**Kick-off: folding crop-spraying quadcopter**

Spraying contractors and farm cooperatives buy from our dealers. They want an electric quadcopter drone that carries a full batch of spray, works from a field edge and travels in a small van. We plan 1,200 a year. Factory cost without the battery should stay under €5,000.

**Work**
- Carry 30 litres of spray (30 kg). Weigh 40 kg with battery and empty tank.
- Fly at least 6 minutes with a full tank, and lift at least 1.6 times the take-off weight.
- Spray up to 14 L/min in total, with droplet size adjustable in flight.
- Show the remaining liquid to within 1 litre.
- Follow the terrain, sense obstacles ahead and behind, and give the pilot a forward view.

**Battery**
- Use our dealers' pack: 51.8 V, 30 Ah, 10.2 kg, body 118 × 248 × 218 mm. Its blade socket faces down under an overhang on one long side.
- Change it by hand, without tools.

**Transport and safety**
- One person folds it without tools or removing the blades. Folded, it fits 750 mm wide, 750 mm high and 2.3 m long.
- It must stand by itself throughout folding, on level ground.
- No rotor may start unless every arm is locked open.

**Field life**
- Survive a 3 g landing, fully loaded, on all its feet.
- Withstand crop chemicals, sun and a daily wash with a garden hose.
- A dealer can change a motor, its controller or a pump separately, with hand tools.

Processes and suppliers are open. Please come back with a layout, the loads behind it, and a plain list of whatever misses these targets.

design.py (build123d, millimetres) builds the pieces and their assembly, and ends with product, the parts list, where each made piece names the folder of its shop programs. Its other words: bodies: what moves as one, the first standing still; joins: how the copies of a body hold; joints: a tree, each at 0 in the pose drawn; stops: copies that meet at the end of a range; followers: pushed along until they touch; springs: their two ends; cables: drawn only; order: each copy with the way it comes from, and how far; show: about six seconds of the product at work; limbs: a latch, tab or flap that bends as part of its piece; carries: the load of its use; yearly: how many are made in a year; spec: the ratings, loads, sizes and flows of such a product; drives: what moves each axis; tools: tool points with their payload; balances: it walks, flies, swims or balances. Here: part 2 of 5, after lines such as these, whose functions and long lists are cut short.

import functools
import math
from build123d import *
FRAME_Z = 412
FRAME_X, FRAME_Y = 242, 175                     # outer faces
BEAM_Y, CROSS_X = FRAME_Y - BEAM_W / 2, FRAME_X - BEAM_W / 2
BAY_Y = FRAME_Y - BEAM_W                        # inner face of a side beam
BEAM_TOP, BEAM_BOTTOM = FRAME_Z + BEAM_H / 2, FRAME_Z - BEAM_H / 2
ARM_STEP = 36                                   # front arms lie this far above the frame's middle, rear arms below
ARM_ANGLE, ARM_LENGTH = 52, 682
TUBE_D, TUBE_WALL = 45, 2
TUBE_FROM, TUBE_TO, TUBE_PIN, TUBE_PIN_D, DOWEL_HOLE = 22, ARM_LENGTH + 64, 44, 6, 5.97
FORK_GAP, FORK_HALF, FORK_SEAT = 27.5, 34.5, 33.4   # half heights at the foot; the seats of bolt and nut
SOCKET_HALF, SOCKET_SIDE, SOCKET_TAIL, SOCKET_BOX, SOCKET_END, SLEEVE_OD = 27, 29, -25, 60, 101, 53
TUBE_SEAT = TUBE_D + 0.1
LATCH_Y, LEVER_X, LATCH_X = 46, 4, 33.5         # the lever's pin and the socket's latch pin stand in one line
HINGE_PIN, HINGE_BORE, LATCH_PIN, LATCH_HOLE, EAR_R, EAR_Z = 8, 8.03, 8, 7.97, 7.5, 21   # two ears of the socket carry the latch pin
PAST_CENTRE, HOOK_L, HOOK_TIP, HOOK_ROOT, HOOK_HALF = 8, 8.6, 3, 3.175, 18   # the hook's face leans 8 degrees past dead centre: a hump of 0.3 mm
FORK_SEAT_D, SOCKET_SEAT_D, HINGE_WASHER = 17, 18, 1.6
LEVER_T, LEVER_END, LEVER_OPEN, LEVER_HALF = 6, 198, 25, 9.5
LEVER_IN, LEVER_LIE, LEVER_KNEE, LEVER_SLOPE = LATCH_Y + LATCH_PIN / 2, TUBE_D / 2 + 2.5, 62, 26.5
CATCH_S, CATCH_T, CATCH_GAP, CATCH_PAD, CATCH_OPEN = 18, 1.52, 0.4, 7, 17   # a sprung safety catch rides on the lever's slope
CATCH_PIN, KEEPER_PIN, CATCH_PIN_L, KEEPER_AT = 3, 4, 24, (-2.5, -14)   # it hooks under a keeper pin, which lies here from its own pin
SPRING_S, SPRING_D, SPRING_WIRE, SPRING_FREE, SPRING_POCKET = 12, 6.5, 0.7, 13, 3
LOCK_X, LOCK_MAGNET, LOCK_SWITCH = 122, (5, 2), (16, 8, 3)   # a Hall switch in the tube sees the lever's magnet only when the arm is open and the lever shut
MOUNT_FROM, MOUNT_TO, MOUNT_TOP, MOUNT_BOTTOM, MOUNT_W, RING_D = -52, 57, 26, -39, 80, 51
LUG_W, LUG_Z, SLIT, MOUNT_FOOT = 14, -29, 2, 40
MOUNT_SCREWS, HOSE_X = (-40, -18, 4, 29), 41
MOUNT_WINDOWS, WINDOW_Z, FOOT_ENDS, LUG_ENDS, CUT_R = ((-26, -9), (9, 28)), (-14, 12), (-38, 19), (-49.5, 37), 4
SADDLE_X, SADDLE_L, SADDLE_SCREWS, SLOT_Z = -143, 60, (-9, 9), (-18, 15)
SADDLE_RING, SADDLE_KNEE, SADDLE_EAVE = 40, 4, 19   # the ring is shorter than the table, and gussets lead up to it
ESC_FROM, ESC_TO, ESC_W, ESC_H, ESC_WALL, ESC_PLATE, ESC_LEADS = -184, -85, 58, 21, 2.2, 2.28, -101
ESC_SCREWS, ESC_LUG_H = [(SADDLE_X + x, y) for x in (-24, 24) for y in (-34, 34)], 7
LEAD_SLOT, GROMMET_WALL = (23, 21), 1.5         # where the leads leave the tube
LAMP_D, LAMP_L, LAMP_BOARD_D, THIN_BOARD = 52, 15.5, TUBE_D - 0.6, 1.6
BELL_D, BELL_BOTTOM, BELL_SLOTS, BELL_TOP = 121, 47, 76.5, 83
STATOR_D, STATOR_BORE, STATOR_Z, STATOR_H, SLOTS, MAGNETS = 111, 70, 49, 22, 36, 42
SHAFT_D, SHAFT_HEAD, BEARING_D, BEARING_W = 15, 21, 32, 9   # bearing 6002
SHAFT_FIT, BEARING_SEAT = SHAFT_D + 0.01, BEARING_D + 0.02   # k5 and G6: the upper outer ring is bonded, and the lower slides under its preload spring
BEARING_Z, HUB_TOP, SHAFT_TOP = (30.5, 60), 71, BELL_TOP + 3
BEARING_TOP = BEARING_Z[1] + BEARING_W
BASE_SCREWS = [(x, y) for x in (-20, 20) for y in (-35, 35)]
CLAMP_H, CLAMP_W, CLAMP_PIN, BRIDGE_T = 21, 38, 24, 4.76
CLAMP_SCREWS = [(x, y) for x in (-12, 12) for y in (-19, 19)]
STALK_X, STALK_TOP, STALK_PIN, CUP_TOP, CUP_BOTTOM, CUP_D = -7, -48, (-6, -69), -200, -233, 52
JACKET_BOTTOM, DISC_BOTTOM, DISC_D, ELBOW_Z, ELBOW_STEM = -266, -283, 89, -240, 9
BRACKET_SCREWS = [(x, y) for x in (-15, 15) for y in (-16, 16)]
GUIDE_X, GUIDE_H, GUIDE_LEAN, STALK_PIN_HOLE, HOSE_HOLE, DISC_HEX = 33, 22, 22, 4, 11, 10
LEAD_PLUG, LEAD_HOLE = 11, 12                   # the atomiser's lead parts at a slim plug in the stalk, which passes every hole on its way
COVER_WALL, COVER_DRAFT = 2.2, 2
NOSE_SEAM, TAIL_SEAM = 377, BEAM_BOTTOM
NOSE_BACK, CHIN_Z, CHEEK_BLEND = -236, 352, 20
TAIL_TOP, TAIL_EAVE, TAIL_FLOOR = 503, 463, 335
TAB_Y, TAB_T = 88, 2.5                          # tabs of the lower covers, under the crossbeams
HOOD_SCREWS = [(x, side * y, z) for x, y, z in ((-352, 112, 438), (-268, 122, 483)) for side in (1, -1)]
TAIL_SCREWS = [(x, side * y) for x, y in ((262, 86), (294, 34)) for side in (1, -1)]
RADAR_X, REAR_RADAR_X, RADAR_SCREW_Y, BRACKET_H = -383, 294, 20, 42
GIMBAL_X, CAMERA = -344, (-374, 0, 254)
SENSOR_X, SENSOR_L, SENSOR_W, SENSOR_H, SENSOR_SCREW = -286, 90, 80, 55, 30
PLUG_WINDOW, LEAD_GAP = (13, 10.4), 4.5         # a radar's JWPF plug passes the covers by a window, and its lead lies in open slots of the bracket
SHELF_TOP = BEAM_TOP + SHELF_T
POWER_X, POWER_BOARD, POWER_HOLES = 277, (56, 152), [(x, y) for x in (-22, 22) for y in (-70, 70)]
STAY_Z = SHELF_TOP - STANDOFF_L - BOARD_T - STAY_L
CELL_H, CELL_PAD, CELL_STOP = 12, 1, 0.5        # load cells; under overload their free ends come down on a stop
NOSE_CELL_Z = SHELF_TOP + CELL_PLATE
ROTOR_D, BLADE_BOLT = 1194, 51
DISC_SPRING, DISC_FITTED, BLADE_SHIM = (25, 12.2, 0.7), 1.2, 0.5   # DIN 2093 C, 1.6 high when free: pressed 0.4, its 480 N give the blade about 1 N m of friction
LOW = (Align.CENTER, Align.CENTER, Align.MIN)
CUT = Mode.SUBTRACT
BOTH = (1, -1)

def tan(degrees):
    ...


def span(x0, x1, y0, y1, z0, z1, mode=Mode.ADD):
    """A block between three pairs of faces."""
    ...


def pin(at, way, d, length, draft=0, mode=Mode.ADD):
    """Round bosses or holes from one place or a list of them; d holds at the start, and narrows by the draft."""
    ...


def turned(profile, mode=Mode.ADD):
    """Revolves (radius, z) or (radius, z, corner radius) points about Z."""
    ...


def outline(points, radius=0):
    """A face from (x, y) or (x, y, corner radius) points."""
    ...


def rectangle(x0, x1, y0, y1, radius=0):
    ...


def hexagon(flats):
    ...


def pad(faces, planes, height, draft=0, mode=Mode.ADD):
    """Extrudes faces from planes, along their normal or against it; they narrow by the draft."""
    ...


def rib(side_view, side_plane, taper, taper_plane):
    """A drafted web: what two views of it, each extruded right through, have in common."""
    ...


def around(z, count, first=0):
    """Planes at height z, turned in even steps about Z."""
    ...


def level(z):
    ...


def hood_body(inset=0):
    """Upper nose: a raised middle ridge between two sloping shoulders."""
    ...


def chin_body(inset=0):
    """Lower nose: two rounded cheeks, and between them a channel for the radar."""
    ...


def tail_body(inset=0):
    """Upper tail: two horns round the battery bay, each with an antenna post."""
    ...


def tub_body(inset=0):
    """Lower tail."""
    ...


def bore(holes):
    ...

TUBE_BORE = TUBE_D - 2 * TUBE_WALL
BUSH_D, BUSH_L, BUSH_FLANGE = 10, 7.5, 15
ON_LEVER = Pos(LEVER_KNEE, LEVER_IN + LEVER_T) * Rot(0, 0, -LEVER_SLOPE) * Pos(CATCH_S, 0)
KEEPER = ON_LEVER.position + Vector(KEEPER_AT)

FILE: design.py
def socket_core(grow=0):
    """The socket's hollow as cast."""
    with BuildPart(mode=Mode.PRIVATE) as core:
        pin((SOCKET_END, 0, 0), (-1, 0, 0), TUBE_D - 0.6 + grow, SOCKET_END - TUBE_FROM - 0.5 + grow, 0.6)
        pin((TUBE_FROM + 1, 0, 0), (-1, 0, 0), TUBE_BORE + grow, TUBE_FROM + 1 - SOCKET_TAIL, 1)
    return core.part


def lug(x, y, r, z0, z1, root=23):
    """Stands on the socket's side with a degree of draft, and ends round a pin along z."""
    spread, (low, high) = (y + r - root) * tan(1), sorted((z0, z1))
    with BuildPart(mode=Mode.PRIVATE) as part:
        with BuildSketch(level(low - 1)):
            with BuildLine():
                Polyline((x - r, y), (x - r - spread, root), (x + r + spread, root), (x + r, y))
                ThreePointArc((x + r, y), (x, y + r), (x - r, y))
            make_face()
        extrude(amount=high - low + 2, dir=(0, 0, 1))
        extrude(Plane.YZ * outline([(root, low - spread), (y + r + 1, low), (y + r + 1, high), (root, high + spread)]), SOCKET_END, mode=Mode.INTERSECT)
    return part.part


@functools.cache
def socket_casting():
    """The moving half of the hinge: a ribbed box round the tube, with the latch's ears and the keeper's lug on +y."""
    top = SOCKET_HALF + 0.3
    with BuildPart(mode=Mode.PRIVATE) as socket:
        for side in BOTH:
            pad(rectangle(SOCKET_TAIL, SOCKET_BOX, -top, top, 2), Plane.XZ, side * SOCKET_SIDE, 1)
            end = SOCKET_BOX - 4
            if side > 0:
                pockets = [rectangle(*x, *z, 1.5) for x in ((-8, 9), (12, 30), (33, end)) for z in ((-23, -9), (-6, 6), (9, 23))] + [rectangle(SOCKET_TAIL + 4, -11, s * 18.5, s * 23.5, 1.5) for s in BOTH]
            else:
                near, far = LATCH_X - EAR_R - 1, LATCH_X + EAR_R + 1
                cells = [(4, near - 2.5, 1.5, 15.5), (near, far, 1.5, EAR_Z - 0.6), (far + 2.5, end, 1.5, 15.5), (SOCKET_TAIL + 4, near - 2.5, 18.5, 23.5), (far + 2.5, end, 18.5, 23.5)]
                pockets = [rectangle(x0, x1, s * z0, s * z1, 1.5) for x0, x1, z0, z1 in cells for s in BOTH]
            pad(pockets, Plane.XZ.offset(side * SOCKET_SIDE), -side * 19, 2, CUT)
        pin((SOCKET_TAIL + 2, 0, 0), (1, 0, 0), SLEEVE_OD - 2, SOCKET_BOX - SOCKET_TAIL - 4)
        pin((SOCKET_BOX - 2, 0, 0), (1, 0, 0), SLEEVE_OD + 0.6, SOCKET_END - SOCKET_BOX + 2, 0.5)
        add([lug(LATCH_X, LATCH_Y, EAR_R, s * EAR_Z, s * (SOCKET_HALF - 0.8)) for s in BOTH] + [lug(KEEPER.X, KEEPER.Y, 4.8, -8, 8)])
        add(socket_core(), mode=CUT)
        for side, end in ((1, -11), (-1, 1)):   # the cables swing in these gaps as the arm folds
            pad(rectangle(SOCKET_TAIL - 5, end, -15, 15, 3), Plane.XZ.offset(side * SOCKET_SIDE), -side * SOCKET_SIDE, 1.5, CUT)
    return socket.part


def make_arm_socket():
    with BuildPart() as socket:
        add(socket_casting())
        pin((TUBE_FROM, 0, 0), (1, 0, 0), TUBE_SEAT, SOCKET_END, mode=CUT)
        add(Solid.make_cone(TUBE_SEAT / 2, TUBE_SEAT / 2 + 0.5, 0.5, Plane.YZ.offset(SOCKET_END - 0.5)), mode=CUT)
        pin((0, 0, -30), (0, 0, 1), BUSH_D, 60, mode=CUT)
        pin((TUBE_PIN, 0, -30), (0, 0, 1), DOWEL_HOLE, 60, mode=CUT)
        pin((LATCH_X, LATCH_Y, -30), (0, 0, 1), LATCH_HOLE, 60, mode=CUT)
        pin(KEEPER - (0, 0, 30), (0, 0, 1), KEEPER_PIN, 60, mode=CUT)
        for side in BOTH:
            pin((0, 0, side * SOCKET_HALF), (0, 0, side), SOCKET_SEAT_D, 2, mode=CUT)
    return socket.part


def on_hook(out, up):
    """A point from the latch pin's axis: square to the hook's face, and along it."""
    return tuple(Vector(LATCH_X, LATCH_Y) + Vector(out, up).rotate(Axis.Z, -PAST_CENTRE))[:2]


def hook_root(out):
    """Where a line along the hook's face meets the lever's underside."""
    return on_hook(out, (LEVER_IN - LATCH_Y) / math.cos(math.radians(PAST_CENTRE)) + out * tan(PAST_CENTRE))


HOOK_FACE, HOOK_BACK, HOOK_STOCK = LATCH_PIN / 2, 11, 0.6


@functools.cache
def lever_casting():
    """Hooks over the socket's latch pin and past dead centre; drawn shut, in the arm's coordinates."""
    outer, lie, face, end = LEVER_IN + LEVER_T, LEVER_LIE, HOOK_FACE - HOOK_STOCK, -HOOK_L - HOOK_STOCK
    foot = LEVER_KNEE + (LEVER_IN - lie) / tan(LEVER_SLOPE)
    hook = [(*hook_root(face), HOOK_ROOT), (*on_hook(face, end), HOOK_TIP + HOOK_STOCK), (*on_hook(HOOK_BACK, end), 2), (*hook_root(HOOK_BACK + 4), 3)]
    blade = [(LEVER_X - 2, LEVER_IN), *hook, (LEVER_KNEE - 2, LEVER_IN, 10), (foot - 2, lie, 20), (LEVER_END - 22, lie, 10), (LEVER_END, lie + 7, 1), (LEVER_END - 1, lie + 11, 1),
             (LEVER_END - 23, lie + 4.5, 10), (foot + 1 / tan(LEVER_SLOPE), lie + 5, 20), (LEVER_KNEE, outer, 12), (LEVER_X - 2, outer, 2)]
    with BuildPart(mode=Mode.PRIVATE) as lever:
        pad(outline(blade), Plane.XY, HOOK_HALF + 1, 1)
        pin(ON_LEVER.position, (0, 0, 1), 8, HOOK_HALF, 1)
        pad(outline([(-9.5, -2), (-8.5, CATCH_PAD), (-5.5, CATCH_PAD), (-4.5, -2)], 0.8), Plane(ON_LEVER), LEVER_HALF - CATCH_T, 1)   # the catch's heel rests on this post
        widths = [(-10, -1), (210, -1), (210, 8.5), (172, 8.5), (118, LEVER_HALF), (64, LEVER_HALF), (48, HOOK_HALF), (-10, HOOK_HALF)]
        extrude(Plane.XZ * outline(widths), 70, both=True, mode=Mode.INTERSECT)
        pin((LEVER_X, LATCH_Y, 0), (0, 0, 1), 14, FORK_GAP - 0.1, 1)
        mirror(about=Plane.XY)
        for side in BOTH:
            pin((LEVER_X, LATCH_Y, side * (FORK_GAP - 0.1)), (0, 0, -side), HINGE_PIN - 0.4, FORK_GAP - 0.1, 0.8, CUT)
            pin((*on_hook(9, 5.5), side * HOOK_HALF), (0, 0, -side), 4.6, HOOK_HALF - 2, 2.3, CUT)   # cores the hook's root
    return lever.part


SPRING_SEAT = ON_LEVER * Pos(SPRING_S, -SPRING_POCKET) * Rot(-90, 0, 0)
POCKET_D, SPRING_L = SPRING_D + 0.3, SPRING_POCKET + CATCH_PAD
MAGNET_HOLE = LOCK_MAGNET[0] + 0.1


def make_latch_lever():
    milled = [(LATCH_X - 6, LEVER_IN), (*hook_root(HOOK_FACE), HOOK_ROOT), (*on_hook(HOOK_FACE, -HOOK_L), HOOK_TIP), on_hook(HOOK_BACK + 2, -HOOK_L), on_hook(HOOK_BACK + 2, -HOOK_L - 3),
              on_hook(-6, -HOOK_L - 3)]
    seat = Plane(SPRING_SEAT)
    with BuildPart() as lever:
        add(lever_casting())
        pad(outline(milled), level(-HOOK_HALF), 2 * HOOK_HALF, mode=CUT)
        pin((LEVER_X, LATCH_Y, -30), (0, 0, 1), HINGE_BORE, 60, mode=CUT)
        pin(ON_LEVER.position - (0, 0, 30), (0, 0, 1), CATCH_PIN, 60, mode=CUT)
        add([Solid.make_cylinder(POCKET_D / 2, SPRING_L, seat.offset(0.08)), Solid.make_cone(POCKET_D / 2, 0, 0.3 * POCKET_D, Plane(seat.offset(0.08).origin, z_dir=-seat.z_dir))], mode=CUT)
        pin((LOCK_X, LEVER_LIE, 0), (0, 1, 0), MAGNET_HOLE, LOCK_MAGNET[1], mode=CUT)
        add(Solid.make_cone(MAGNET_HOLE / 2, 0, 0.3 * MAGNET_HOLE, Plane((LOCK_X, LEVER_LIE + LOCK_MAGNET[1], 0), z_dir=(0, 1, 0))), mode=CUT)
    return lever.part


def make_lock_magnet():
    with BuildPart() as magnet:
        Cylinder(LOCK_MAGNET[0] / 2, LOCK_MAGNET[1], align=LOW)
        chamfer(magnet.edges().filter_by(GeomType.CIRCLE), 0.2)
    return magnet.part


def make_lock_switch():
    """Bonded into the tube's bore, on the latch's side."""
    length, width, height = LOCK_SWITCH
    with BuildPart() as switch:
        pin((LOCK_X - length / 2, 0, 0), (1, 0, 0), TUBE_BORE - 0.1, length)
        span(0, 2 * LOCK_X, TUBE_BORE / 2 - height, TUBE_BORE, -width / 2, width / 2, Mode.INTERSECT)
    return switch.part


CATCH_HALF, CATCH_HEEL, CATCH_END = LEVER_HALF + CATCH_GAP, -9, CATCH_PAD / tan(CATCH_OPEN)


def catch_cheek():
    """One side of the catch from its pin: x runs along the lever, and y hangs toward the arm. The beak's underside is the ramp that lets it snap shut."""
    r, bend = KEEPER_PIN / 2 + 0.2, CATCH_T - CATCH_PAD
    beak = [(4, 6.5, 2), (-r - 0.2, 4.5, 1.5), (-r - 0.2, -r, 0.8), (1.6, -r, 0.4), (1.6, -r - 1, 0.4), (-4, -8, 1.5), (-8, -6, 2), (-8, 12, 4)]
    turned_in = [(*tuple((Vector(KEEPER_AT) + Vector(x, y)).rotate(Axis.Z, LEVER_SLOPE))[:2], radius) for x, y, radius in beak]
    face = outline([(CATCH_HEEL, bend), (CATCH_END, bend), (CATCH_END, bend + 4, 1.5), *[(x, -y, radius) for x, y, radius in turned_in]])
    return Face(face.outer_wire(), [Wire.make_circle(CATCH_PIN / 2 + 0.1)])


def make_safety_catch():
    """A channel that straddles the lever: a thumb on its pad, which lies at z = -CATCH_PAD, draws both beaks from under the keeper pin."""
    with BuildPart() as catch:
        with BuildSketch(Plane.YZ.offset(CATCH_HEEL)):
            for grow, mode in ((CATCH_T, Mode.ADD), (0, CUT)):
                add(outline([(-CATCH_HALF - grow, 0), (-CATCH_HALF - grow, -CATCH_PAD - grow, CATCH_T + grow), (CATCH_HALF + grow, -CATCH_PAD - grow, CATCH_T + grow), (CATCH_HALF + grow, 0)]), mode=mode)
        extrude(amount=CATCH_END - CATCH_HEEL)
        split(bisect_by=level(CATCH_T - CATCH_PAD), keep=Keep.BOTTOM)
        for y in (CATCH_HALF + CATCH_T, -CATCH_HALF):
            extrude(Plane.XZ.offset(-y) * catch_cheek(), CATCH_T, dir=(0, -1, 0))
    return catch.part


def make_catch_spring():
    return ring(SPRING_D, SPRING_D - 2 * SPRING_WIRE, SPRING_L)


def make_arm_tube():
    with BuildPart() as tube:
        pin((TUBE_FROM, 0, 0), (1, 0, 0), TUBE_D, TUBE_TO - TUBE_FROM)
        pin((0, 0, 0), (1, 0, 0), TUBE_BORE, TUBE_TO, mode=CUT)
        pin((TUBE_PIN, 0, -30), (0, 0, 1), TUBE_PIN_D, 60, mode=CUT)
        with BuildSketch(Plane((ARM_LENGTH + ESC_LEADS, 0, 0))):
            SlotOverall(*LEAD_SLOT)
        extrude(amount=30, mode=CUT)
        with BuildSketch(Plane((ARM_LENGTH + HOSE_X - 3, 0, 0))):
            SlotOverall(22, 11)
        extrude(amount=-30, mode=CUT)
        pin((ARM_LENGTH + STALK_X, 0, 0), (0, 0, -1), LEAD_HOLE, 30, mode=CUT)
    return tube.part


def mount_section():
    """The profile from which motor mounts and controller saddles are sawn: a table, a ring, lugs and a foot."""
    table, lug, foot = MOUNT_W / 2, LUG_W / 2, MOUNT_FOOT / 2
    with BuildSketch(mode=Mode.PRIVATE) as section:
        Circle(RING_D / 2)
        add(outline([(-table, MOUNT_TOP, 1), (table, MOUNT_TOP, 1), (table, MOUNT_TOP - 5, 1), (21, MOUNT_TOP - 5, 3), (21, 10), (-21, 10), (-21, MOUNT_TOP - 5, 3), (-table, MOUNT_TOP - 5, 1)]))
        add(outline([(-lug, -20), (lug, -20), (lug, MOUNT_BOTTOM + 5, 0.8), (foot, MOUNT_BOTTOM + 5, 1), (foot, MOUNT_BOTTOM, 1),
                     (-foot, MOUNT_BOTTOM, 1), (-foot, MOUNT_BOTTOM + 5, 1), (-lug, MOUNT_BOTTOM + 5, 0.8)]))
        Circle(TUBE_SEAT / 2, mode=CUT)
    return section.sketch.face()


MOUNT_HOLES = ([((x, y, MOUNT_TOP), (0, 0, -1), 4.5, 5, None) for x, y in BASE_SCREWS]
               + [((STALK_X + x, y, MOUNT_BOTTOM), (0, 0, 1), 4, 5, 4) for x, y in BRACKET_SCREWS]
               + [((x, 0, MOUNT_BOTTOM), (0, 0, 1), d, 22, None) for x, d in ((HOSE_X, HOSE_HOLE), (STALK_X, LEAD_HOLE))])
SADDLE_HOLES = [((x - SADDLE_X, y, MOUNT_TOP), (0, 0, -1), 4.5, 5, None) for x, y in ESC_SCREWS]


def corners(x0, x1, z0, z1):
    return [(x0, z0), (x1, z0), (x1, z1), (x0, z1)]


# Side views of what is milled away: windows in the ring, and the foot and lugs where nothing needs them
BELOW, SOLE, RING_BOTTOM = MOUNT_BOTTOM - 4, MOUNT_BOTTOM + 5, -RING_D / 2
MOUNT_CUTS = ([corners(*x, *WINDOW_Z) for x in MOUNT_WINDOWS],
              [corners(MOUNT_FROM - 10, FOOT_ENDS[0], BELOW, SOLE), corners(FOOT_ENDS[1], MOUNT_TO + 10, BELOW, SOLE),
               [(MOUNT_FROM - 10, BELOW), (LUG_ENDS[0] + 7, BELOW), (LUG_ENDS[0], RING_BOTTOM), (MOUNT_FROM - 10, RING_BOTTOM)],
               [(LUG_ENDS[1] - 6, BELOW), (MOUNT_TO + 10, BELOW), (MOUNT_TO + 10, RING_BOTTOM), (LUG_ENDS[1], RING_BOTTOM)]])
SADDLE_ENDS = [(SADDLE_RING / 2, BELOW), (SADDLE_L / 2 + 3, BELOW), (SADDLE_L / 2 + 8, SADDLE_EAVE), (SADDLE_L / 2 + 1, SADDLE_EAVE), (SADDLE_RING / 2, SADDLE_KNEE)]
SADDLE_CHIN = corners(SADDLE_RING / 2, SADDLE_L / 2 + 5, BELOW, -12)
SADDLE_CUTS = ([corners(x - CUT_R - 0.1, x + CUT_R + 0.1, *SLOT_Z) for x in SADDLE_SCREWS] + [[(end * x, z) for x, z in SADDLE_ENDS] for end in BOTH],
               [corners(-SADDLE_L / 2 - 10, SADDLE_L / 2 + 10, BELOW, SOLE)] + [[(end * x, z) for x, z in SADDLE_CHIN] for end in BOTH])


def tube_clamp(start, end, screws, holes, cuts):
    with BuildPart() as clamp:
        extrude(Plane.YZ.offset(start) * mount_section(), end - start, dir=(1, 0, 0))
        for cut in [*cuts[0], *cuts[1]]:
            pad(outline(cut, CUT_R), Plane.XZ.offset(-MOUNT_W / 2), MOUNT_W, mode=CUT)
        span(start, end, -SLIT / 2, SLIT / 2, MOUNT_BOTTOM, 0, CUT)
        for x in screws:
            pin((x, 0, LUG_Z), (0, 1, 0), 4.5, LUG_W / 2, mode=CUT)
            pin((x, 0, LUG_Z), (0, -1, 0), 4, LUG_W / 2, mode=CUT)
        bore(holes)
    return clamp.part


def make_motor_mount():
    return tube_clamp(MOUNT_FROM, MOUNT_TO, MOUNT_SCREWS, MOUNT_HOLES, MOUNT_CUTS)


def make_controller_saddle():
    return tube_clamp(-SADDLE_L / 2, SADDLE_L / 2, SADDLE_SCREWS, SADDLE_HOLES, SADDLE_CUTS)


def make_controller_plate():
    y, ear, a, b = ESC_W / 2 + 1, MOUNT_W / 2, SADDLE_X - SADDLE_L / 2 - 1, SADDLE_X + SADDLE_L / 2 + 1
    half = [(ESC_FROM - 1, y), (a - 6, y), (a, ear), (b, ear), (b + 6, y), (MOUNT_FROM - 1, y)]
    with BuildPart() as plate:
        with BuildSketch():
            add(outline(half + [(x, -v) for x, v in half[::-1]], 3))
            with Locations(*ESC_SCREWS):
                Circle(2.25, mode=CUT)
            with Locations((ESC_LEADS, 0)):
                SlotOverall(*LEAD_SLOT, mode=CUT)
        extrude(amount=ESC_PLATE)
    return plate.part


SLOT_GROMMET_L = 11.5


def make_slot_grommet():
    """Leads the cables from the tube through the controller's plate, on which its flange lies at z = 0."""
    def slot(wall):
        return SlotOverall(*[size - 2 * wall for size in LEAD_SLOT]).face()
    outside, flange, inside = slot(0), slot(-2), slot(GROMMET_WALL)
    with BuildPart() as grommet:
        pad(outside, Plane.XY, -SLOT_GROMMET_L)
        pad(flange, Plane.XY, GROMMET_WALL)
        pad(inside, level(GROMMET_WALL), -SLOT_GROMMET_L - GROMMET_WALL, mode=CUT)
    return grommet.part


ESC_HUMP, ESC_FINS = (-171, -136), [(-180, 5), (-175.5, 6), *zip(range(-131, -88, 6), (10, 10, 10, 10, 10, 9, 8, 7))]   # fins: place and height
PHASE_D, PHASE_Y, LAMP_LEAD = 5.5, (-12, 0, 12), 14   # the motor's 8 AWG phase leads end in ring lugs, which are screwed to the controller's terminals
PHASE_GATE, PHASE_FLOOR = 16, 35                # half the width and the sill of their notch in the motor's base
TERMINAL_X, TERMINAL_H, TERMINAL_THREAD, TERMINAL_NECK = -77.5, 9.5, 7.5, 14   # heights are measured from the controller's plate
LUG_D, LUG_HOLE, LUG_T, LUG_L, LUG_BARREL, LUG_BORE = 10, 5.3, 1.1, 16, 8, 4.5   # DIN 46234, 5-10
LEAD_COVER_TO, LEAD_COVER_WALL, LEAD_COVER_SCREW = -BELL_D / 2 - 1.3, 2, 21.5
LEAD_COVER_ROOF = ESC_H - 1 - LEAD_COVER_WALL


@functools.cache
def controller_body(inset=0):
    with BuildPart(mode=Mode.PRIVATE) as body:
        pad(rectangle(ESC_FROM + inset, ESC_TO - inset, inset - ESC_W / 2, ESC_W / 2 - inset, 7 - inset), Plane.XY, ESC_H - inset, 2)
        fillet(body.edges().group_by(Axis.Z)[-1], 3.4 - inset)
        pad(rectangle(ESC_HUMP[0] + inset, ESC_HUMP[1] - inset, inset - 23, 23 - inset, 6 - inset), level(ESC_H - 3), 12.5 - inset, 6)
        fillet(body.edges().group_by(Axis.Z)[-1], 3.2 - inset)
    return body.part


def gateway(y, half, high, radius=1):
    """A drafted gap in the foot of a wall."""
    return outline([(y - half - 0.3, -1), (y + half + 0.3, -1), (y + half, high, radius), (y - half, high, radius)])


@functools.cache
def controller_casting():
    with BuildPart(mode=Mode.PRIVATE) as case:
        add(controller_body())
        pad([rectangle(x - 4.5, x + 4.5, math.copysign(ESC_W / 2 - 1.5, y), y + math.copysign(5, y), 1.5) for x, y in ESC_SCREWS], Plane.XY, ESC_LUG_H, 3)
        for x, high in ESC_FINS:
            pad(rectangle(x - 1.25, x + 1.25, -22, 22), level(ESC_H - 2), high + 2, 2.5)
        add(controller_body(ESC_WALL), mode=CUT)
        pad(gateway(0, TERMINAL_NECK + 0.4, TERMINAL_H + 0.4), Plane.YZ.offset(ESC_TO - 5), 6, mode=CUT)
    return case.part


def make_controller_case():
    with BuildPart() as case:
        add(controller_casting())
        pin([(x, y, 0) for x, y in ESC_SCREWS], (0, 0, 1), 4, ESC_LUG_H, mode=CUT)
    return case.part


@functools.cache
def lead_cover_body(inset=0):
    with BuildPart(mode=Mode.PRIVATE) as body:
        pad(rectangle(ESC_TO + 0.1 + inset, LEAD_COVER_TO - inset, inset + 0.5 - ESC_W / 2, ESC_W / 2 - 0.5 - inset, 4 - inset), Plane.XY, LEAD_COVER_ROOF + LEAD_COVER_WALL - inset, 1)
        fillet(body.edges().group_by(Axis.Z)[-1], 3 - inset)
    return body.part


def make_lead_cover():
    """Roofs the phase terminals, and lifts off past the bell; it stands on the controller's plate, at z = 0."""
    barrel = LUG_BORE + 2 * LUG_T
    with BuildPart() as cover:
        add(lead_cover_body())
        add(lead_cover_body(LEAD_COVER_WALL), mode=CUT)
        pad(gateway(0, TERMINAL_NECK + 0.4, TERMINAL_H + 0.4), Plane.YZ.offset(ESC_TO), 4, mode=CUT)
        pad([gateway(y, barrel / 2 + 0.3, TERMINAL_H + barrel + 0.3, 3) for y in PHASE_Y], Plane.YZ.offset(LEAD_COVER_TO - 4), 5, mode=CUT)
        pin([(TERMINAL_X, side * LEAD_COVER_SCREW, LEAD_COVER_ROOF) for side in BOTH], (0, 0, 1), 3.5, LEAD_COVER_WALL, 1, CUT)
    return cover.part


def make_controller_board():
    """Sensorless controller: its transistors press on the finned roof through a pad, two capacitors lie in the hump, and its terminal block stands outside the case."""
    roof, block, reach = ESC_H - ESC_WALL, LUG_D / 2, LEAD_COVER_SCREW + 3.5
    with BuildPart() as board:
        pad(rectangle(ESC_FROM + 6, ESC_TO - 4, -24, 24, 3), level(roof - 6), THIN_BOARD)
        with Locations((-112, 0, roof - 4.4)):
            with GridLocations(15, 20, 3, 2):
                Box(11, 14, 4.4, align=LOW)
        for x in (-160.5, -146.5):
            pin((x, -16, roof + 2), (0, 1, 0), 13, 32)
        span(-170, -150, -8, 8, roof - 8, roof - 6)
        span(ESC_TO - 6, ESC_TO - 3.5, -TERMINAL_NECK, TERMINAL_NECK, 2, roof - 6)
        span(ESC_TO - 6, TERMINAL_X, -TERMINAL_NECK, TERMINAL_NECK, 2, TERMINAL_H)
        pad(rectangle(TERMINAL_X - block, TERMINAL_X + block + 3, -reach, reach, 2), Plane.XY, TERMINAL_H)
        pad([rectangle(TERMINAL_X - block, TERMINAL_X + block + 3, y - 0.6, y + 0.6) for y in (PHASE_Y[0] / 2, PHASE_Y[-1] / 2)], level(TERMINAL_H), 6)   # fences between the phases
        posts = [(TERMINAL_X, side * LEAD_COVER_SCREW, LEAD_COVER_ROOF) for side in BOTH]
        pin(posts, (0, 0, -1), 6.6, LEAD_COVER_ROOF)
        pin(posts, (0, 0, -1), 3, 6, mode=CUT)
        pin([(TERMINAL_X, y, TERMINAL_H) for y in PHASE_Y], (0, 0, -1), 5, TERMINAL_THREAD, mode=CUT)
    return board.part


def make_phase_lug():
    """Its ring lies on z = 0, and its barrel points along x."""
    r = LUG_BORE / 2 + LUG_T
    with BuildPart() as lug:
        Cylinder(LUG_D / 2, LUG_T, align=LOW)
        span(0, LUG_L - LUG_BARREL + 1, -r + 0.5, r - 0.5, 0, LUG_T)
        pin((LUG_L - LUG_BARREL, 0, r + 0.05), (1, 0, 0), 2 * r, LUG_BARREL)
        pin((LUG_L - LUG_BARREL, 0, r + 0.05), (1, 0, 0), LUG_BORE, LUG_BARREL, mode=CUT)
        Cylinder(LUG_HOLE / 2, LUG_T, align=LOW, mode=CUT)
    return lug.part


def make_lamp_cap():
    """Slips over the tube's end, and holds the lamp board against it; z is along the arm."""
    r, seat = LAMP_D / 2 - 0.8, TUBE_TO - ARM_LENGTH - MOUNT_TO - 0.5 + THIN_BOARD
    with BuildPart() as cap:
        turned([(TUBE_D / 2 + 0.2, 0), (r, 0), (r - 0.3, LAMP_L - 3), (r - 3, LAMP_L), (5, LAMP_L), (3.5, LAMP_L - 1), (0, LAMP_L - 1), (0, LAMP_L - 3.2), (4.5, LAMP_L - 3.2), (6, LAMP_L - 2.2),
                (TUBE_D / 2 - 2.2, LAMP_L - 2.2), (TUBE_D / 2 - 1.2, seat), (TUBE_D / 2 + 0.05, seat)])
        pad(rectangle(r - 1.5, LAMP_D / 2, -1.2, 1.2), around(0, 16, 11), LAMP_L - 4, 1.5)
    return cap.part


def make_lamp_board():
    with BuildPart() as board:
        Cylinder(LAMP_BOARD_D / 2, THIN_BOARD, align=LOW)
    return board.part


# ================================================================ Motor and rotor
SHIM_T, CLIP_T, CLIP_GROOVE, BORE_CLIP_T, BORE_CLIP_GROOVE = 0.5, 1, 14.3, 1.2, 33.7
SHAFT_END = MOUNT_TOP + 0.6
BASE_CONE = [(45.5, MOUNT_TOP), (46.5, 33), (BELL_D / 2 - 0.5, 42), (BELL_D / 2, 46)]


VENT, VENTS = [(48.5, -4.6), (56.3, -5.6), (56.3, 5.6), (48.5, 4.6)], 24
BASE_RIBS, FIRST_RIB = 6, 30
DRAIN_R, DRAIN_W, DRAIN_H, DRAIN_DRAFT = (26, 42.5), 10, 5, 5   # a slot under each rib drains the wells beside it and the trough under the windings
GUTTER_R, GUTTER_W, GUTTER_H = 34.5, 4, 2       # a gutter joins the slots, and the two that overhang the mount's table let the water out


def base_drains():
    """The slots and the gutter that are cored into the base's mounting face."""
    inner, outer, lean = GUTTER_R - GUTTER_W / 2, GUTTER_R + GUTTER_W / 2, GUTTER_H * tan(2 * DRAIN_DRAFT)
    with BuildPart(mode=Mode.PRIVATE) as drains:
        turned([(inner, MOUNT_TOP), (outer, MOUNT_TOP), (outer - lean, MOUNT_TOP + GUTTER_H, 1), (inner + lean, MOUNT_TOP + GUTTER_H, 1)])
        pad(rectangle(*DRAIN_R, -DRAIN_W / 2, DRAIN_W / 2, 1.5), around(MOUNT_TOP, BASE_RIBS, FIRST_RIB), DRAIN_H, DRAIN_DRAFT)
    return drains.part

@functools.cache
def base_casting():
    """A vented dish with the bearing hub and the stator's seat."""
    floor, lip, seat = MOUNT_TOP + 3, BEARING_TOP, STATOR_BORE / 2
    with BuildPart(mode=Mode.PRIVATE) as base:
        turned([(15.6, MOUNT_TOP), *BASE_CONE, (57.5, 46), (57, 43.5, 1.5), (43.5, 35), (43, floor, 1), (37.8, floor, 1), (37.2, STATOR_Z + 0.4), (seat + 0.7, STATOR_Z + 0.4), (seat + 0.4, HUB_TOP),
                (32.5, HUB_TOP), (31.4, floor, 1), (20.8, floor, 1), (19.7, HUB_TOP), (13.2, HUB_TOP), (13, lip - 0.4), (14.9, lip - 0.4)])
        pad(outline(VENT), around(46, VENTS, 180)[2:-1], -15, 1.5, CUT)
        pad(rectangle(-BELL_D / 2 - 4, -44, -PHASE_GATE, PHASE_GATE, 1.5), level(46), PHASE_FLOOR - 46, 1.5, CUT)
        pad(rectangle(19, 33, -1.9, 1.9), around(floor - 1, BASE_RIBS, FIRST_RIB), 30, 1.5)
        pin([(x, y, floor - 1) for x, y in BASE_SCREWS], (0, 0, 1), 9, 7, 2)
        add(base_drains(), mode=CUT)
    return base.part


def make_motor_base():
    lip, seat, clip = BEARING_TOP, STATOR_BORE / 2, BEARING_Z[0]
    r = BEARING_SEAT / 2
    with BuildPart() as base:
        add(base_casting())
        turned([(0, MOUNT_TOP), (r + 0.5, MOUNT_TOP), (r, MOUNT_TOP + 0.5), (r, clip - 1.3), (BORE_CLIP_GROOVE / 2, clip - 1.3), (BORE_CLIP_GROOVE / 2, clip), (r, clip), (r, lip), (0, lip)], CUT)
        turned([(seat - 0.5, HUB_TOP), (seat, HUB_TOP - 0.5), (seat, STATOR_Z), (40, STATOR_Z), (40, HUB_TOP)], CUT)
        pin([(x, y, MOUNT_TOP) for x, y in BASE_SCREWS], (0, 0, 1), 4, 9, mode=CUT)
    return base.part


BELL_SEAT = BELL_D / 2 - 2


@functools.cache
def bell_casting():
    """The motor's lid: its vanes throw the cooling air out between the posts that carry the magnet ring."""
    under, nose = BELL_TOP - 3, BEARING_TOP
    with BuildPart(mode=Mode.PRIVATE) as bell:
        turned([(7.2, BELL_TOP), (BELL_D / 2 - 1.5, BELL_TOP), (BELL_D / 2, BELL_TOP - 1.5), (BELL_D / 2 + 0.05, under), (13, under, 1.5), (12.6, HUB_TOP + 1), (10, HUB_TOP + 1, 0.6), (9.8, nose - 0.4), (6.9, nose - 0.4)])
        with BuildPart(mode=Mode.PRIVATE) as rim:
            turned([(54.6, under + 0.5), (BELL_D / 2, under + 0.5), (BELL_D / 2 - 0.1, BELL_SLOTS - 0.4), (BELL_SEAT + 0.5, BELL_SLOTS - 0.4), (BELL_SEAT + 0.4, 72.5), (55, 72.5)])
            pad(rectangle(50, 65, -3.5, 3.5), around(under + 0.5, 12, 15), -9, 2, Mode.INTERSECT)
        add(rim.part)
        pad(rectangle(29, 55.5, -1.1, 1.1), around(under + 0.4, 12, 15), -3, 4)
        pin([(x, y, under + 1) for x, y in CLAMP_SCREWS], (0, 0, -1), 10, 8, 2)
    return bell.part


def make_motor_bell():
    nose = BEARING_TOP
    with BuildPart() as bell:
        add(bell_casting())
        turned([(0, nose - 1), (11, nose - 1), (11, nose), (SHAFT_D / 2, nose), (SHAFT_D / 2, BELL_TOP - 0.5), (SHAFT_D / 2 + 0.5, BELL_TOP), (0, BELL_TOP)], CUT)
        turned([(BELL_SEAT - 0.05, 70), (62, 70), (62, BELL_SLOTS), (BELL_SEAT - 0.05, BELL_SLOTS)], CUT)
        pin([(x, y, BELL_TOP) for x, y in CLAMP_SCREWS], (0, 0, -1), 5, 10, mode=CUT)
    return bell.part


SHAFT_GROOVE = BEARING_Z[0] - SHIM_T - 1.1
SHAFT_PRESS = SHAFT_D + 0.02


def make_motor_shaft():
    r, seat = SHAFT_FIT / 2, BEARING_TOP
    with BuildPart() as shaft:
        turned([(0, SHAFT_END), (r - 0.5, SHAFT_END), (r, SHAFT_END + 0.5), (r, SHAFT_GROOVE), (CLIP_GROOVE / 2, SHAFT_GROOVE), (CLIP_GROOVE / 2, SHAFT_GROOVE + 1.1), (r, SHAFT_GROOVE + 1.1),
                (r, seat), (SHAFT_PRESS / 2, seat + 0.5), (SHAFT_PRESS / 2, BELL_TOP), (SHAFT_HEAD / 2, BELL_TOP), (SHAFT_HEAD / 2, SHAFT_TOP - 0.5), (SHAFT_HEAD / 2 - 0.5, SHAFT_TOP), (0, SHAFT_TOP)])
    return shaft.part


def ring(outside, inside, height):
    with BuildPart() as part:
        Cylinder(outside / 2, height, align=LOW)
        Cylinder(inside / 2, height, align=LOW, mode=CUT)
    return part.part


PRELOAD_D, PRELOAD_BORE, PRELOAD_T, PRELOAD_H = 31.6, 26.4, 0.4, 1.6
INNER_D, INNER_BORE, INNER_L = 19.05, 15.25, BEARING_Z[1] - BEARING_Z[0] - BEARING_W
SPACER_D, SPACER_BORE, SPACER_L = 31.75, 27.75, INNER_L - PRELOAD_H


def make_bearing_spacer():
    return ring(SPACER_D, SPACER_BORE, SPACER_L)


def make_inner_spacer():
    """Lies between the inner rings, so that the shaft is pressed through both against an anvil and no ball is loaded."""
    return ring(INNER_D, INNER_BORE, INNER_L)


def make_preload_spring():
    """A ring of three waves at its working height."""
    wave, turns = (PRELOAD_H - PRELOAD_T) / 2, [math.radians(10 * k) for k in range(36)]
    rims = [Edge.make_spline([(d / 2 * math.cos(a), d / 2 * math.sin(a), wave + wave * math.cos(3 * a)) for a in turns], periodic=True) for d in (PRELOAD_BORE, PRELOAD_D)]
    with BuildPart() as spring:
        extrude(Face.make_surface_from_curves(*rims), PRELOAD_T, dir=(0, 0, 1))
    return spring.part


def make_stator():
    with BuildPart() as stator:
        with BuildSketch(level(STATOR_Z)):
            Circle(40.5)
            with PolarLocations(47, SLOTS):
                Rectangle(14, 3.2)
            with PolarLocations(STATOR_D / 2 - 1.2, SLOTS):
                Rectangle(2, 7.4)
            Circle(STATOR_BORE / 2 + 0.02, mode=CUT)
        extrude(amount=STATOR_H)
        with Locations((0, 0, STATOR_Z + STATOR_H / 2)):
            with PolarLocations(46.8, SLOTS):
                Box(11, 6.6, STATOR_H + 9)   # coils
    return stator.part


def make_magnet_ring():
    with BuildPart() as rotor:
        turned([(BELL_SEAT, BELL_BOTTOM), (BELL_D / 2, BELL_BOTTOM), (BELL_D / 2, BELL_SLOTS), (BELL_SEAT, BELL_SLOTS)])
        with Locations((0, 0, STATOR_Z + STATOR_H / 2)):
            with PolarLocations(BELL_SEAT - 1.1, MAGNETS):
                Box(2.6, 7, STATOR_H + 2)
    return rotor.part


def make_shaft_circlip():
    """DIN 471, 15 x 1."""
    inner, lug, width, gap = CLIP_GROOVE / 2, 3.6, 2.2, 3.3
    with BuildPart() as clip:
        with BuildSketch():
            with Locations((0, 0.2 * width)):
                Circle(inner + 0.8 * width)
            Rectangle(gap + 6.8, inner + lug, align=(Align.CENTER, Align.MAX))
            Circle(inner + lug, mode=Mode.INTERSECT)
            Circle(inner, mode=CUT)
            Rectangle(gap, inner + 2 * lug, align=(Align.CENTER, Align.MAX), mode=CUT)
            with Locations((-3.35, -8.4), (3.35, -8.4)):
                Circle(0.85, mode=CUT)
        extrude(amount=CLIP_T)
    return clip.part


def make_bore_circlip():
    """DIN 472, 32 x 1.2."""
    outer, width, gap = BORE_CLIP_GROOVE / 2, 3.2, 6.6
    with BuildPart() as clip:
        with BuildSketch():
            Circle(outer)
            with Locations((0, -0.2 * width)):
                Circle(outer - 0.8 * width, mode=CUT)
            with Locations((-5.8, -12.8), (5.8, -12.8)):
                Circle(2.6)
                Circle(1.25, mode=CUT)
            Rectangle(gap, 2 * outer, align=(Align.CENTER, Align.MAX), mode=CUT)
        extrude(amount=BORE_CLIP_T)
    return clip.part


@functools.cache
def clamp_forging(stock=0):
    """Carries both blade bolts; z = 0 lies on the bell."""
    end, w = BLADE_BOLT + 23, CLAMP_W / 2
    quarter = [(end, w, 17), (27, w, 6), (17, 28, 7)]
    half = quarter + [(-x, y, r) for x, y, r in quarter[::-1]]
    with BuildPart(mode=Mode.PRIVATE) as clamp:
        pad(outline(half + [(-x, -y, r) for x, y, r in half]), level(-stock), CLAMP_H + 2 * stock, 3)
    return clamp.part


CLAMP_SINK, CLAMP_STOCK = 11, 1.2


def make_blade_clamp():
    with BuildPart() as clamp:
        add(clamp_forging(CLAMP_STOCK))
        span(-90, 90, -40, 40, 0, CLAMP_H, Mode.INTERSECT)
        pin((0, 0, 0), (0, 0, 1), SHAFT_HEAD + 0.03, CLAMP_H, mode=CUT)
        for side in BOTH:
            pin((side * BLADE_BOLT, 0, 0), (0, 0, 1), 8, CLAMP_H, mode=CUT)
            pin((side * CLAMP_PIN, 0, 0), (0, 0, 1), DOWEL_HOLE, CLAMP_H, mode=CUT)
        for x, y in CLAMP_SCREWS:
            pin((x, y, 0), (0, 0, 1), 5.5, CLAMP_H, mode=CUT)
            pin((x, y, CLAMP_H - CLAMP_SINK), (0, 0, 1), 9.5, CLAMP_SINK, mode=CUT)
    return clamp.part


def make_blade_spring():
    """A coned disc as it sits: its bore's edge is down."""
    outside, bore_d, thick = DISC_SPRING
    with BuildPart() as spring:
        turned([(bore_d / 2, 0), (outside / 2, DISC_FITTED - thick), (outside / 2, DISC_FITTED), (bore_d / 2, thick)])
    return spring.part


def make_blade_bridge():
    end = BLADE_BOLT + 19
    quarter = [(end, 19, 18.5), (BLADE_BOLT - 14, 19, 10), (CLAMP_PIN - 6, 11, 10)]
    half = quarter + [(-x, y, r) for x, y, r in quarter[::-1]]
    with BuildPart() as bridge:
        with BuildSketch():
            add(outline(half + [(-x, -y, r) for x, y, r in half]))
            with GridLocations(2 * BLADE_BOLT, 0, 2, 1):
                Circle(4.15, mode=CUT)
            with GridLocations(2 * CLAMP_PIN, 0, 2, 1):
                Circle(3.15, mode=CUT)
        extrude(amount=BRIDGE_T)
    return bridge.part


# ================================================================ Atomiser
STALK_W, STALK_T, STALK_WALL, STALK_DRAFT = 31, 21, 2.2, 0.6
MOTOR_SEAT, BRACKET_MOUTH = CUP_BOTTOM + 10, -82


@functools.cache
def stalk_body(inset=0):
    """A plain post that flares into the cup for the atomiser's motor."""
    r, root = CUP_D / 2 - inset, CUP_TOP + 10
    with BuildPart(mode=Mode.PRIVATE) as body:
        turned([(0, CUP_BOTTOM), (r, CUP_BOTTOM), (r - 0.6, CUP_TOP - 0.4 * inset), (r - 8, root - inset), (0, root - inset)])
        pad(rectangle(inset - STALK_W / 2, STALK_W / 2 - inset, inset - STALK_T / 2, STALK_T / 2 - inset, 4 - inset), level(root - 3), STALK_TOP - root + 3, STALK_DRAFT)
    return body.part


@functools.cache
def stalk_moulding():
    with BuildPart(mode=Mode.PRIVATE) as stalk:
        add(stalk_body())
        pad([rectangle(x - 1.5, x + 1.5, -STALK_T / 2 - 2, STALK_T / 2 + 2) for x in (-8, 8)], level(CUP_TOP + 8), BRACKET_MOUTH - CUP_TOP - 9, 0.55)
        add(stalk_body(STALK_WALL), mode=CUT)
        with BuildPart(mode=Mode.PRIVATE) as seats:
            pad(rectangle(19, CUP_D / 2 - 1.8, -1, 1), around(CUP_TOP + 5, 6, 30), MOTOR_SEAT - CUP_TOP - 5, 0.6)   # the motor's flange bears on these
            add(stalk_body(), mode=Mode.INTERSECT)
        add(seats.part)
    return stalk.part


def make_atomiser_stalk():
    with BuildPart() as stalk:
        add(stalk_moulding())
        pin((STALK_PIN[0], -20, STALK_PIN[1]), (0, 1, 0), STALK_PIN_HOLE, 40, mode=CUT)
    return stalk.part


def hose_guide(inset=0):
    """The outside, or with an inset the inside, of the bracket's eye, whose far wall leans with the hose."""
    far = GUIDE_X + 23.5 - inset
    with BuildPart(mode=Mode.PRIVATE) as guide:
        pad(rectangle(STALK_W / 2 - 0.5 + inset, far + 10, inset - 11, 11 - inset), level(MOUNT_BOTTOM), -GUIDE_H, 2)
        split(bisect_by=Plane((far, 0, MOUNT_BOTTOM), z_dir=(1, 0, -tan(GUIDE_LEAN))), keep=Keep.BOTTOM)
    return guide.part


@functools.cache
def bracket_moulding():
    """Hangs under the motor mount; the stalk sits in its pocket, and the hose runs through its eye."""
    top, depth = level(MOUNT_BOTTOM), BRACKET_MOUTH - MOUNT_BOTTOM
    shrink = (BRACKET_MOUTH - CUP_TOP - 7) * tan(STALK_DRAFT) - 0.05
    x, y = STALK_W / 2 - shrink, STALK_T / 2 - shrink
    with BuildPart(mode=Mode.PRIVATE) as bracket:
        pad(rectangle(-x - 3.2, x + 3.2, -y - 3, y + 3, 3), top, depth, 1)
        for side in BOTH:
            add(rib([(-30, MOUNT_BOTTOM), (24, MOUNT_BOTTOM), (23.5, -58), (x + 1.5, BRACKET_MOUTH + 1), (-x - 1.5, BRACKET_MOUTH + 1), (-22, -60)], Plane.XZ,
                    [(side * (y - 0.6), MOUNT_BOTTOM), (side * (y + 2.8), MOUNT_BOTTOM), (side * (y + 2.05), BRACKET_MOUTH), (side * (y + 0.1), BRACKET_MOUTH)], Plane.YZ))
        pad(rectangle(-31, 25, -MOUNT_FOOT / 2 - 1, MOUNT_FOOT / 2 + 1, 4), top, -3, 2)
        pad([rectangle(at - 2, at + 2, side * (MOUNT_FOOT / 2 - 2), side * MOUNT_FOOT, 1) for at in (-24, -6, 6, 21.5) for side in BOTH], top, -3, -2, CUT)   # drains
        add(hose_guide())
        add(hose_guide(3), mode=CUT)
        pad(rectangle(-x, x, -y, y, 4 - shrink), level(BRACKET_MOUTH), -depth - 3, STALK_DRAFT, CUT)
        pin([(*p, MOUNT_BOTTOM) for p in BRACKET_SCREWS], (0, 0, -1), 4.5, 3, mode=CUT)
        pin((0, 0, MOUNT_BOTTOM), (0, 0, -1), LEAD_HOLE, 3, mode=CUT)
    return bracket.part


def make_atomiser_bracket():
    with BuildPart() as bracket:
        add(bracket_moulding())
        pin((STALK_PIN[0], -20, STALK_PIN[1]), (0, 1, 0), STALK_PIN_HOLE, 40, mode=CUT)
    return bracket.part


JACKET_TOP = MOTOR_SEAT - 3
JACKET_R = CUP_D / 2 - STALK_WALL - 0.25


@functools.cache
def jacket_moulding():
    """The liquid cools the motor in this cup, and falls round the shaft onto the disc."""
    with BuildPart(mode=Mode.PRIVATE) as jacket:
        turned([(JACKET_R - 2.2, JACKET_TOP), (JACKET_R, JACKET_TOP), (JACKET_R + 0.1, CUP_BOTTOM), (JACKET_R + 1, CUP_BOTTOM), (JACKET_R + 0.6, -254), (14, JACKET_BOTTOM + 1), (13.8, JACKET_BOTTOM - 4),
                (11.6, JACKET_BOTTOM - 4), (11.9, JACKET_BOTTOM + 2), (JACKET_R - 2.7, -253)])
    return jacket.part


def make_atomiser_jacket():
    with BuildPart() as jacket:
        add(jacket_moulding())
        pin((15, 0, ELBOW_Z), (1, 0, 0), ELBOW_STEM + 0.1, 15, mode=CUT)
    return jacket.part


DISC_HUB = DISC_BOTTOM + 10


def make_atomiser_disc():
    r, z = DISC_D / 2, DISC_BOTTOM
    with BuildPart() as disc:
        turned([(1.7, z), (28, z), (35, z + 12.5), (r - 1.5, z + 5), (r, z + 6), (36, z + 15.5), (34, z + 15.5), (26.8, z + 2), (7.7, z + 2), (7.5, DISC_HUB), (1.7, DISC_HUB)])
        pad(hexagon(DISC_HEX + 0.2), level(DISC_HUB), z + 2.5 - DISC_HUB, 0.6, CUT)   # the shaft's hexagon drives it
        pad(rectangle(16, 27.4, -0.6, 0.6), around(z + 1.5, 18, 10), 3.5, 2)
    return disc.part


def make_atomiser_motor():
    with BuildPart() as motor:
        turned([(0, CUP_TOP - 1), (18, CUP_TOP - 1), (18, MOTOR_SEAT), (JACKET_R - 0.1, MOTOR_SEAT), (JACKET_R - 0.1, JACKET_TOP), (17, JACKET_TOP), (17, -250), (7, -254), (7, -258), (3.03, -258), (3.03, -215), (0, -215)])
    return motor.part


def make_atomiser_shaft():
    with BuildPart() as shaft:
        pin((0, 0, DISC_BOTTOM + 2.5), (0, 0, 1), 6, -215.2 - DISC_BOTTOM - 2.5)
        pad(hexagon(DISC_HEX), level(DISC_BOTTOM + 2.5), DISC_HUB - DISC_BOTTOM - 2.5)
        pin((0, 0, DISC_BOTTOM), (0, 0, 1), 3, 12, mode=CUT)
    return shaft.part


def make_hose_elbow():
    x = GUIDE_X + 2
    with BuildPart() as elbow:
        pin((JACKET_R - 2.5, 0, ELBOW_Z), (1, 0, 0), ELBOW_STEM, 8)
        pad(rectangle(CUP_D / 2 + 0.4, x + 7, -7, 7, 3), level(ELBOW_Z - 7), 24)
        pin((x, 0, ELBOW_Z + 17), (0, 0, 1), 11, 12)
        pin((0, 0, ELBOW_Z), (1, 0, 0), 6, x + 2, mode=CUT)
        pin((x, 0, ELBOW_Z), (0, 0, 1), 6, 30, mode=CUT)
        pin((x, 0, ELBOW_Z + 15), (0, 0, 1), 8.2, 15, mode=CUT)
    return elbow.part


# ================================================================ Covers
PILOT = 2.8                                     # for 3.5 mm tapping screws
CLEAR = 3.9


def notch(x0, x1, y0, y1, z0, z1):
    """A gap in a cover's rim, wider towards z0, where it opens."""
    pad(rectangle(x0, x1, y0, y1, 3), level(z0), z1 - z0, 2, CUT)


def make_nose_hood():
    with BuildPart() as hood:
        add(hood_body())
        add(hood_body(COVER_WALL), mode=CUT)
        with BuildPart(mode=Mode.PRIVATE) as bosses:
            pin(HOOD_SCREWS, (0, 0, 1), 6.4, 70, -0.7)
            add(hood_body(COVER_WALL / 2), mode=Mode.INTERSECT)
            pin(HOOD_SCREWS, (0, 0, 1), PILOT + 0.1, 13.5, 0.6, CUT)
        add(bosses.part)
        notch(NOSE_BACK - 3, -100, -230, 230, NOSE_SEAM - 1, BEAM_TOP + 3.5)
        notch(-230, -190, -23, 23, BEAM_TOP, NOSE_CELL_Z + CELL_H + 2)
        for side in BOTH:
            notch(-268, -100, side * (BAY_Y - 3), side * 230, NOSE_SEAM - 1, FRAME_Z + ARM_STEP + FORK_HALF + 2.5)
    return hood.part


def tabs(x0, x1, top):
    """Two lugs that a lower cover hangs by."""
    for side in BOTH:
        pad(rectangle(x0, x1, side * TAB_Y - 12, side * TAB_Y + 12, 1), level(top), -TAB_T, 2)
        pin((math.copysign(CROSS_X, x0), side * TAB_Y, top), (0, 0, -1), 4.5, TAB_T, mode=CUT)


CHEEK_X, CHEEK_TOP = -264.5, FRAME_Z - 1
CHIN_HOLES = ([(RADAR_X + 16, s * RADAR_SCREW_Y) for s in BOTH] + [(GIMBAL_X, s * 12) for s in BOTH] + [(SENSOR_X + s * SENSOR_SCREW, 0) for s in BOTH])
CAMERA_GLAND, COMPASS_GLAND = (GIMBAL_X - 4, -30), (-252, 140)   # the M5 plugs of these two leads pass 8 mm holes
CHEEK_DRAIN, CHEEK_DRAIN_D = (-366, 67, 312), 5   # wash water leaves each cheek by a hole at its lowest point


def plug_window(x, z):
    """An opening on the middle line, in a floor whose underside is at z."""
    length, width = PLUG_WINDOW
    pad(rectangle(x - length / 2, x + length / 2, -width / 2, width / 2, 1), level(z - 1), COVER_WALL + 2, mode=CUT)


def well(x, y, floor, inset, way=1):
    """The cone round a sunk screw; way 1: the screw goes in from below."""
    pin((x, y, floor - way * inset), (0, 0, -way), 12.6 - 2 * inset, 170, -1)


STAYS = {end: [(end * (POWER_X + x), y, STAY_Z) for x, y in POWER_HOLES if x > 0] for end in BOTH}


@functools.cache
def chin_wells(inset):
    with BuildPart(mode=Mode.PRIVATE) as wells:
        for x, y, z in HOOD_SCREWS + STAYS[-1]:
            well(x, y, z, inset)
    return wells.part


@functools.cache
def chin_stands():
    """The room that the chin takes: all under the seam, its back wall, and a fin on each side in front of the fork."""
    fin = outline([(CHEEK_X - 2.6, NOSE_SEAM), (NOSE_BACK, NOSE_SEAM), (NOSE_BACK, BEAM_BOTTOM), (NOSE_BACK - 4, BEAM_BOTTOM), (NOSE_BACK - 5, CHEEK_TOP), (CHEEK_X - 1.4, CHEEK_TOP)])
    with BuildPart(mode=Mode.PRIVATE) as stands:
        span(-500, 0, -220, 220, 280, NOSE_SEAM)
        span(NOSE_BACK - 8, 0, -220, 220, 280, BEAM_BOTTOM)
        for side in BOTH:
            extrude(Plane.XZ.offset(-side * 180) * fin, 40, dir=(0, side, 0))
    return stands.part


def make_nose_chin():
    with BuildPart() as chin:
        add(chin_body())
        add(chin_body(COVER_WALL), mode=CUT)
        add(chin_stands(), mode=Mode.INTERSECT)
        with BuildPart(mode=Mode.PRIVATE) as posts:
            add(chin_body(COVER_WALL / 2))
            span(-400, -250, -140, 140, NOSE_SEAM, 500)
            add(chin_wells(0), mode=Mode.INTERSECT)
        add(posts.part)
        add(chin_wells(2), mode=CUT)
        for side in BOTH:
            notch(NOSE_BACK - 6, -200, side * (FRAME_Y - 1.5), side * 183.8, BEAM_BOTTOM + 1, FRAME_Z - 38.5)
        pin(HOOD_SCREWS, (0, 0, -1), CLEAR, 3, mode=CUT)
        pin(STAYS[-1], (0, 0, -1), 3.4, 3, mode=CUT)
        pad([rectangle(RADAR_X - 9, NOSE_BACK - 2.3, y - 0.75, y + 0.75) for y in (-6.5, 6.5)], level(CHIN_Z + 1), 11, 1)   # ribs under the camera's load
        tabs(NOSE_BACK - 1, -CROSS_X + 8, BEAM_BOTTOM)
        pin([(x, y, CHIN_Z - 1) for x, y in CHIN_HOLES], (0, 0, 1), CLEAR, 5, mode=CUT)
        for x in (RADAR_X + 12, SENSOR_X):
            plug_window(x, CHIN_Z)
        pin((*CAMERA_GLAND, CHIN_Z - 1), (0, 0, 1), 8, 5, mode=CUT)
        pin((*COMPASS_GLAND, CHIN_Z - 12), (0, 0, 1), 8, 20, mode=CUT)
        x, y, z = CHEEK_DRAIN
        pin([(x, side * y, z) for side in BOTH], (0, 0, 1), CHEEK_DRAIN_D, 10, mode=CUT)
    return chin.part


@functools.cache
def tail_wells(inset):
    with BuildPart(mode=Mode.PRIVATE) as wells:
        for x, y in TAIL_SCREWS:
            well(x, y, SHELF_TOP, inset, -1)
    return wells.part


def make_tail_cover():
    with BuildPart() as cover:
        add(tail_body())
        add(tail_body(COVER_WALL), mode=CUT)
        add(tail_wells(0) & tail_body(COVER_WALL / 2))
        add(tail_wells(2), mode=CUT)
        for x, y in TAIL_SCREWS:
            pin((x, y, SHELF_TOP), (0, 0, 1), 4.5, 3, mode=CUT)
        notch(100, FRAME_X + 9, -150, 150, TAIL_SEAM - 1, SHELF_TOP + 0.7)
        notch(200, 260, -30, 30, BEAM_TOP, SHELF_TOP + 10)
        for side in BOTH:
            notch(100, FRAME_X + 3, side * 130, side * 200, TAIL_SEAM - 1, BEAM_TOP + 1)
            notch(120, FRAME_X + 6.5, side * 168, side * 200, TAIL_SEAM - 1, FRAME_Z + 38.5)
            notch(FRAME_X, FRAME_X + 21, side * 165, side * 200, TAIL_SEAM - 1, FRAME_Z + 1)
    return cover.part


TUB_HOLES = [(REAR_RADAR_X - 16, s * RADAR_SCREW_Y) for s in BOTH]


@functools.cache
def tub_wells(inset):
    with BuildPart(mode=Mode.PRIVATE) as wells:
        for x, y, z in STAYS[1]:
            well(x, y, z, inset)
    return wells.part


def make_tail_tub():
    with BuildPart() as tub:
        add(tub_body())
        add(tub_body(COVER_WALL), mode=CUT)
        split(bisect_by=level(TAIL_SEAM), keep=Keep.BOTTOM)
        add(tub_wells(0) & tub_body(COVER_WALL / 2))
        add(tub_wells(2), mode=CUT)
        pin(STAYS[1], (0, 0, -1), 3.4, 3, mode=CUT)
        tabs(CROSS_X - 8, FRAME_X + 2, BEAM_BOTTOM)
        for side in BOTH:
            notch(FRAME_X - 8, FRAME_X + 8, side * 108, side * 150, TAIL_SEAM + 1, TAIL_SEAM - 24)
        notch(FRAME_X - 8, FRAME_X + 8, -20, 20, TAIL_SEAM + 1, TAIL_SEAM - 16)
        for x, y in TUB_HOLES:
            pin((x, y, TAIL_FLOOR - 1), (0, 0, 1), CLEAR, 5, mode=CUT)
        plug_window(REAR_RADAR_X - 12, TAIL_FLOOR)
    return tub.part


RADAR_SCREWS = [(y, -24) for y in (-9, 9)]


@functools.cache
def radar_bracket_moulding():
    """Hangs from z = 0; the radar sits on its face at x = 0."""
    with BuildPart(mode=Mode.PRIVATE) as bracket:
        pad(rectangle(-0.5, 24, -32, 32, 2), Plane.XY, -2.5, 2)
        pad(outline([(0, 0), (3.2, 0), (2.4, -BRACKET_H), (0, -BRACKET_H)]), Plane.XZ.offset(-31), 62)
        pad(outline([(-31, 1), (31, 1), (30, -BRACKET_H), (-30, -BRACKET_H)]), Plane.YZ.offset(-2), 30, mode=Mode.INTERSECT)
        for y in (-RADAR_SCREW_Y, RADAR_SCREW_Y):
            add(rib([(1, -1), (15, -1), (14.5, -14), (1, 2 - BRACKET_H)], Plane.XZ, [(y - 1.3, 0), (y + 1.3, 0), (y + 0.8, -BRACKET_H), (y - 0.8, -BRACKET_H)], Plane.YZ))
            pin((16, y, 0), (0, 0, -1), 7.4, 15, 1)
            pin((16, y, 0), (0, 0, -1), PILOT + 0.1, 13, 0.6, CUT)
        pad(rectangle(9, 30, -LEAD_GAP / 2, LEAD_GAP / 2, 2), Plane.XY, -3, -1, CUT)
        pad(outline([(-LEAD_GAP / 2, -31, 2), (LEAD_GAP / 2, -31, 2), (LEAD_GAP / 2 + 0.3, -BRACKET_H), (-LEAD_GAP / 2 - 0.3, -BRACKET_H)]), Plane.YZ.offset(-1), 5, mode=CUT)
    return bracket.part


def make_radar_bracket():
    with BuildPart() as bracket:
        add(radar_bracket_moulding())
        pin([(-1, y, z) for y, z in RADAR_SCREWS], (1, 0, 0), 3.4, 5, mode=CUT)
    return bracket.part


@functools.cache
def open_box(length, width, height, inset=0):
    """The outside, or with an inset the inside, of a box that hangs from z = 0."""
    with BuildPart(mode=Mode.PRIVATE) as box:
        pad(rectangle(inset - length / 2, length / 2 - inset, inset - width / 2, width / 2 - inset, 7 - inset), Plane.XY, inset - height, 2)
        fillet(box.edges().group_by(Axis.Z)[0], 3.5 - inset)
    return box.part


TERRAIN_SCREWS, TERRAIN_FLANGE, TERRAIN_BOSS, SENSOR_BOSS = [(x, y) for x in (-34, 34) for y in (-29, 29)], 2, 10, 14
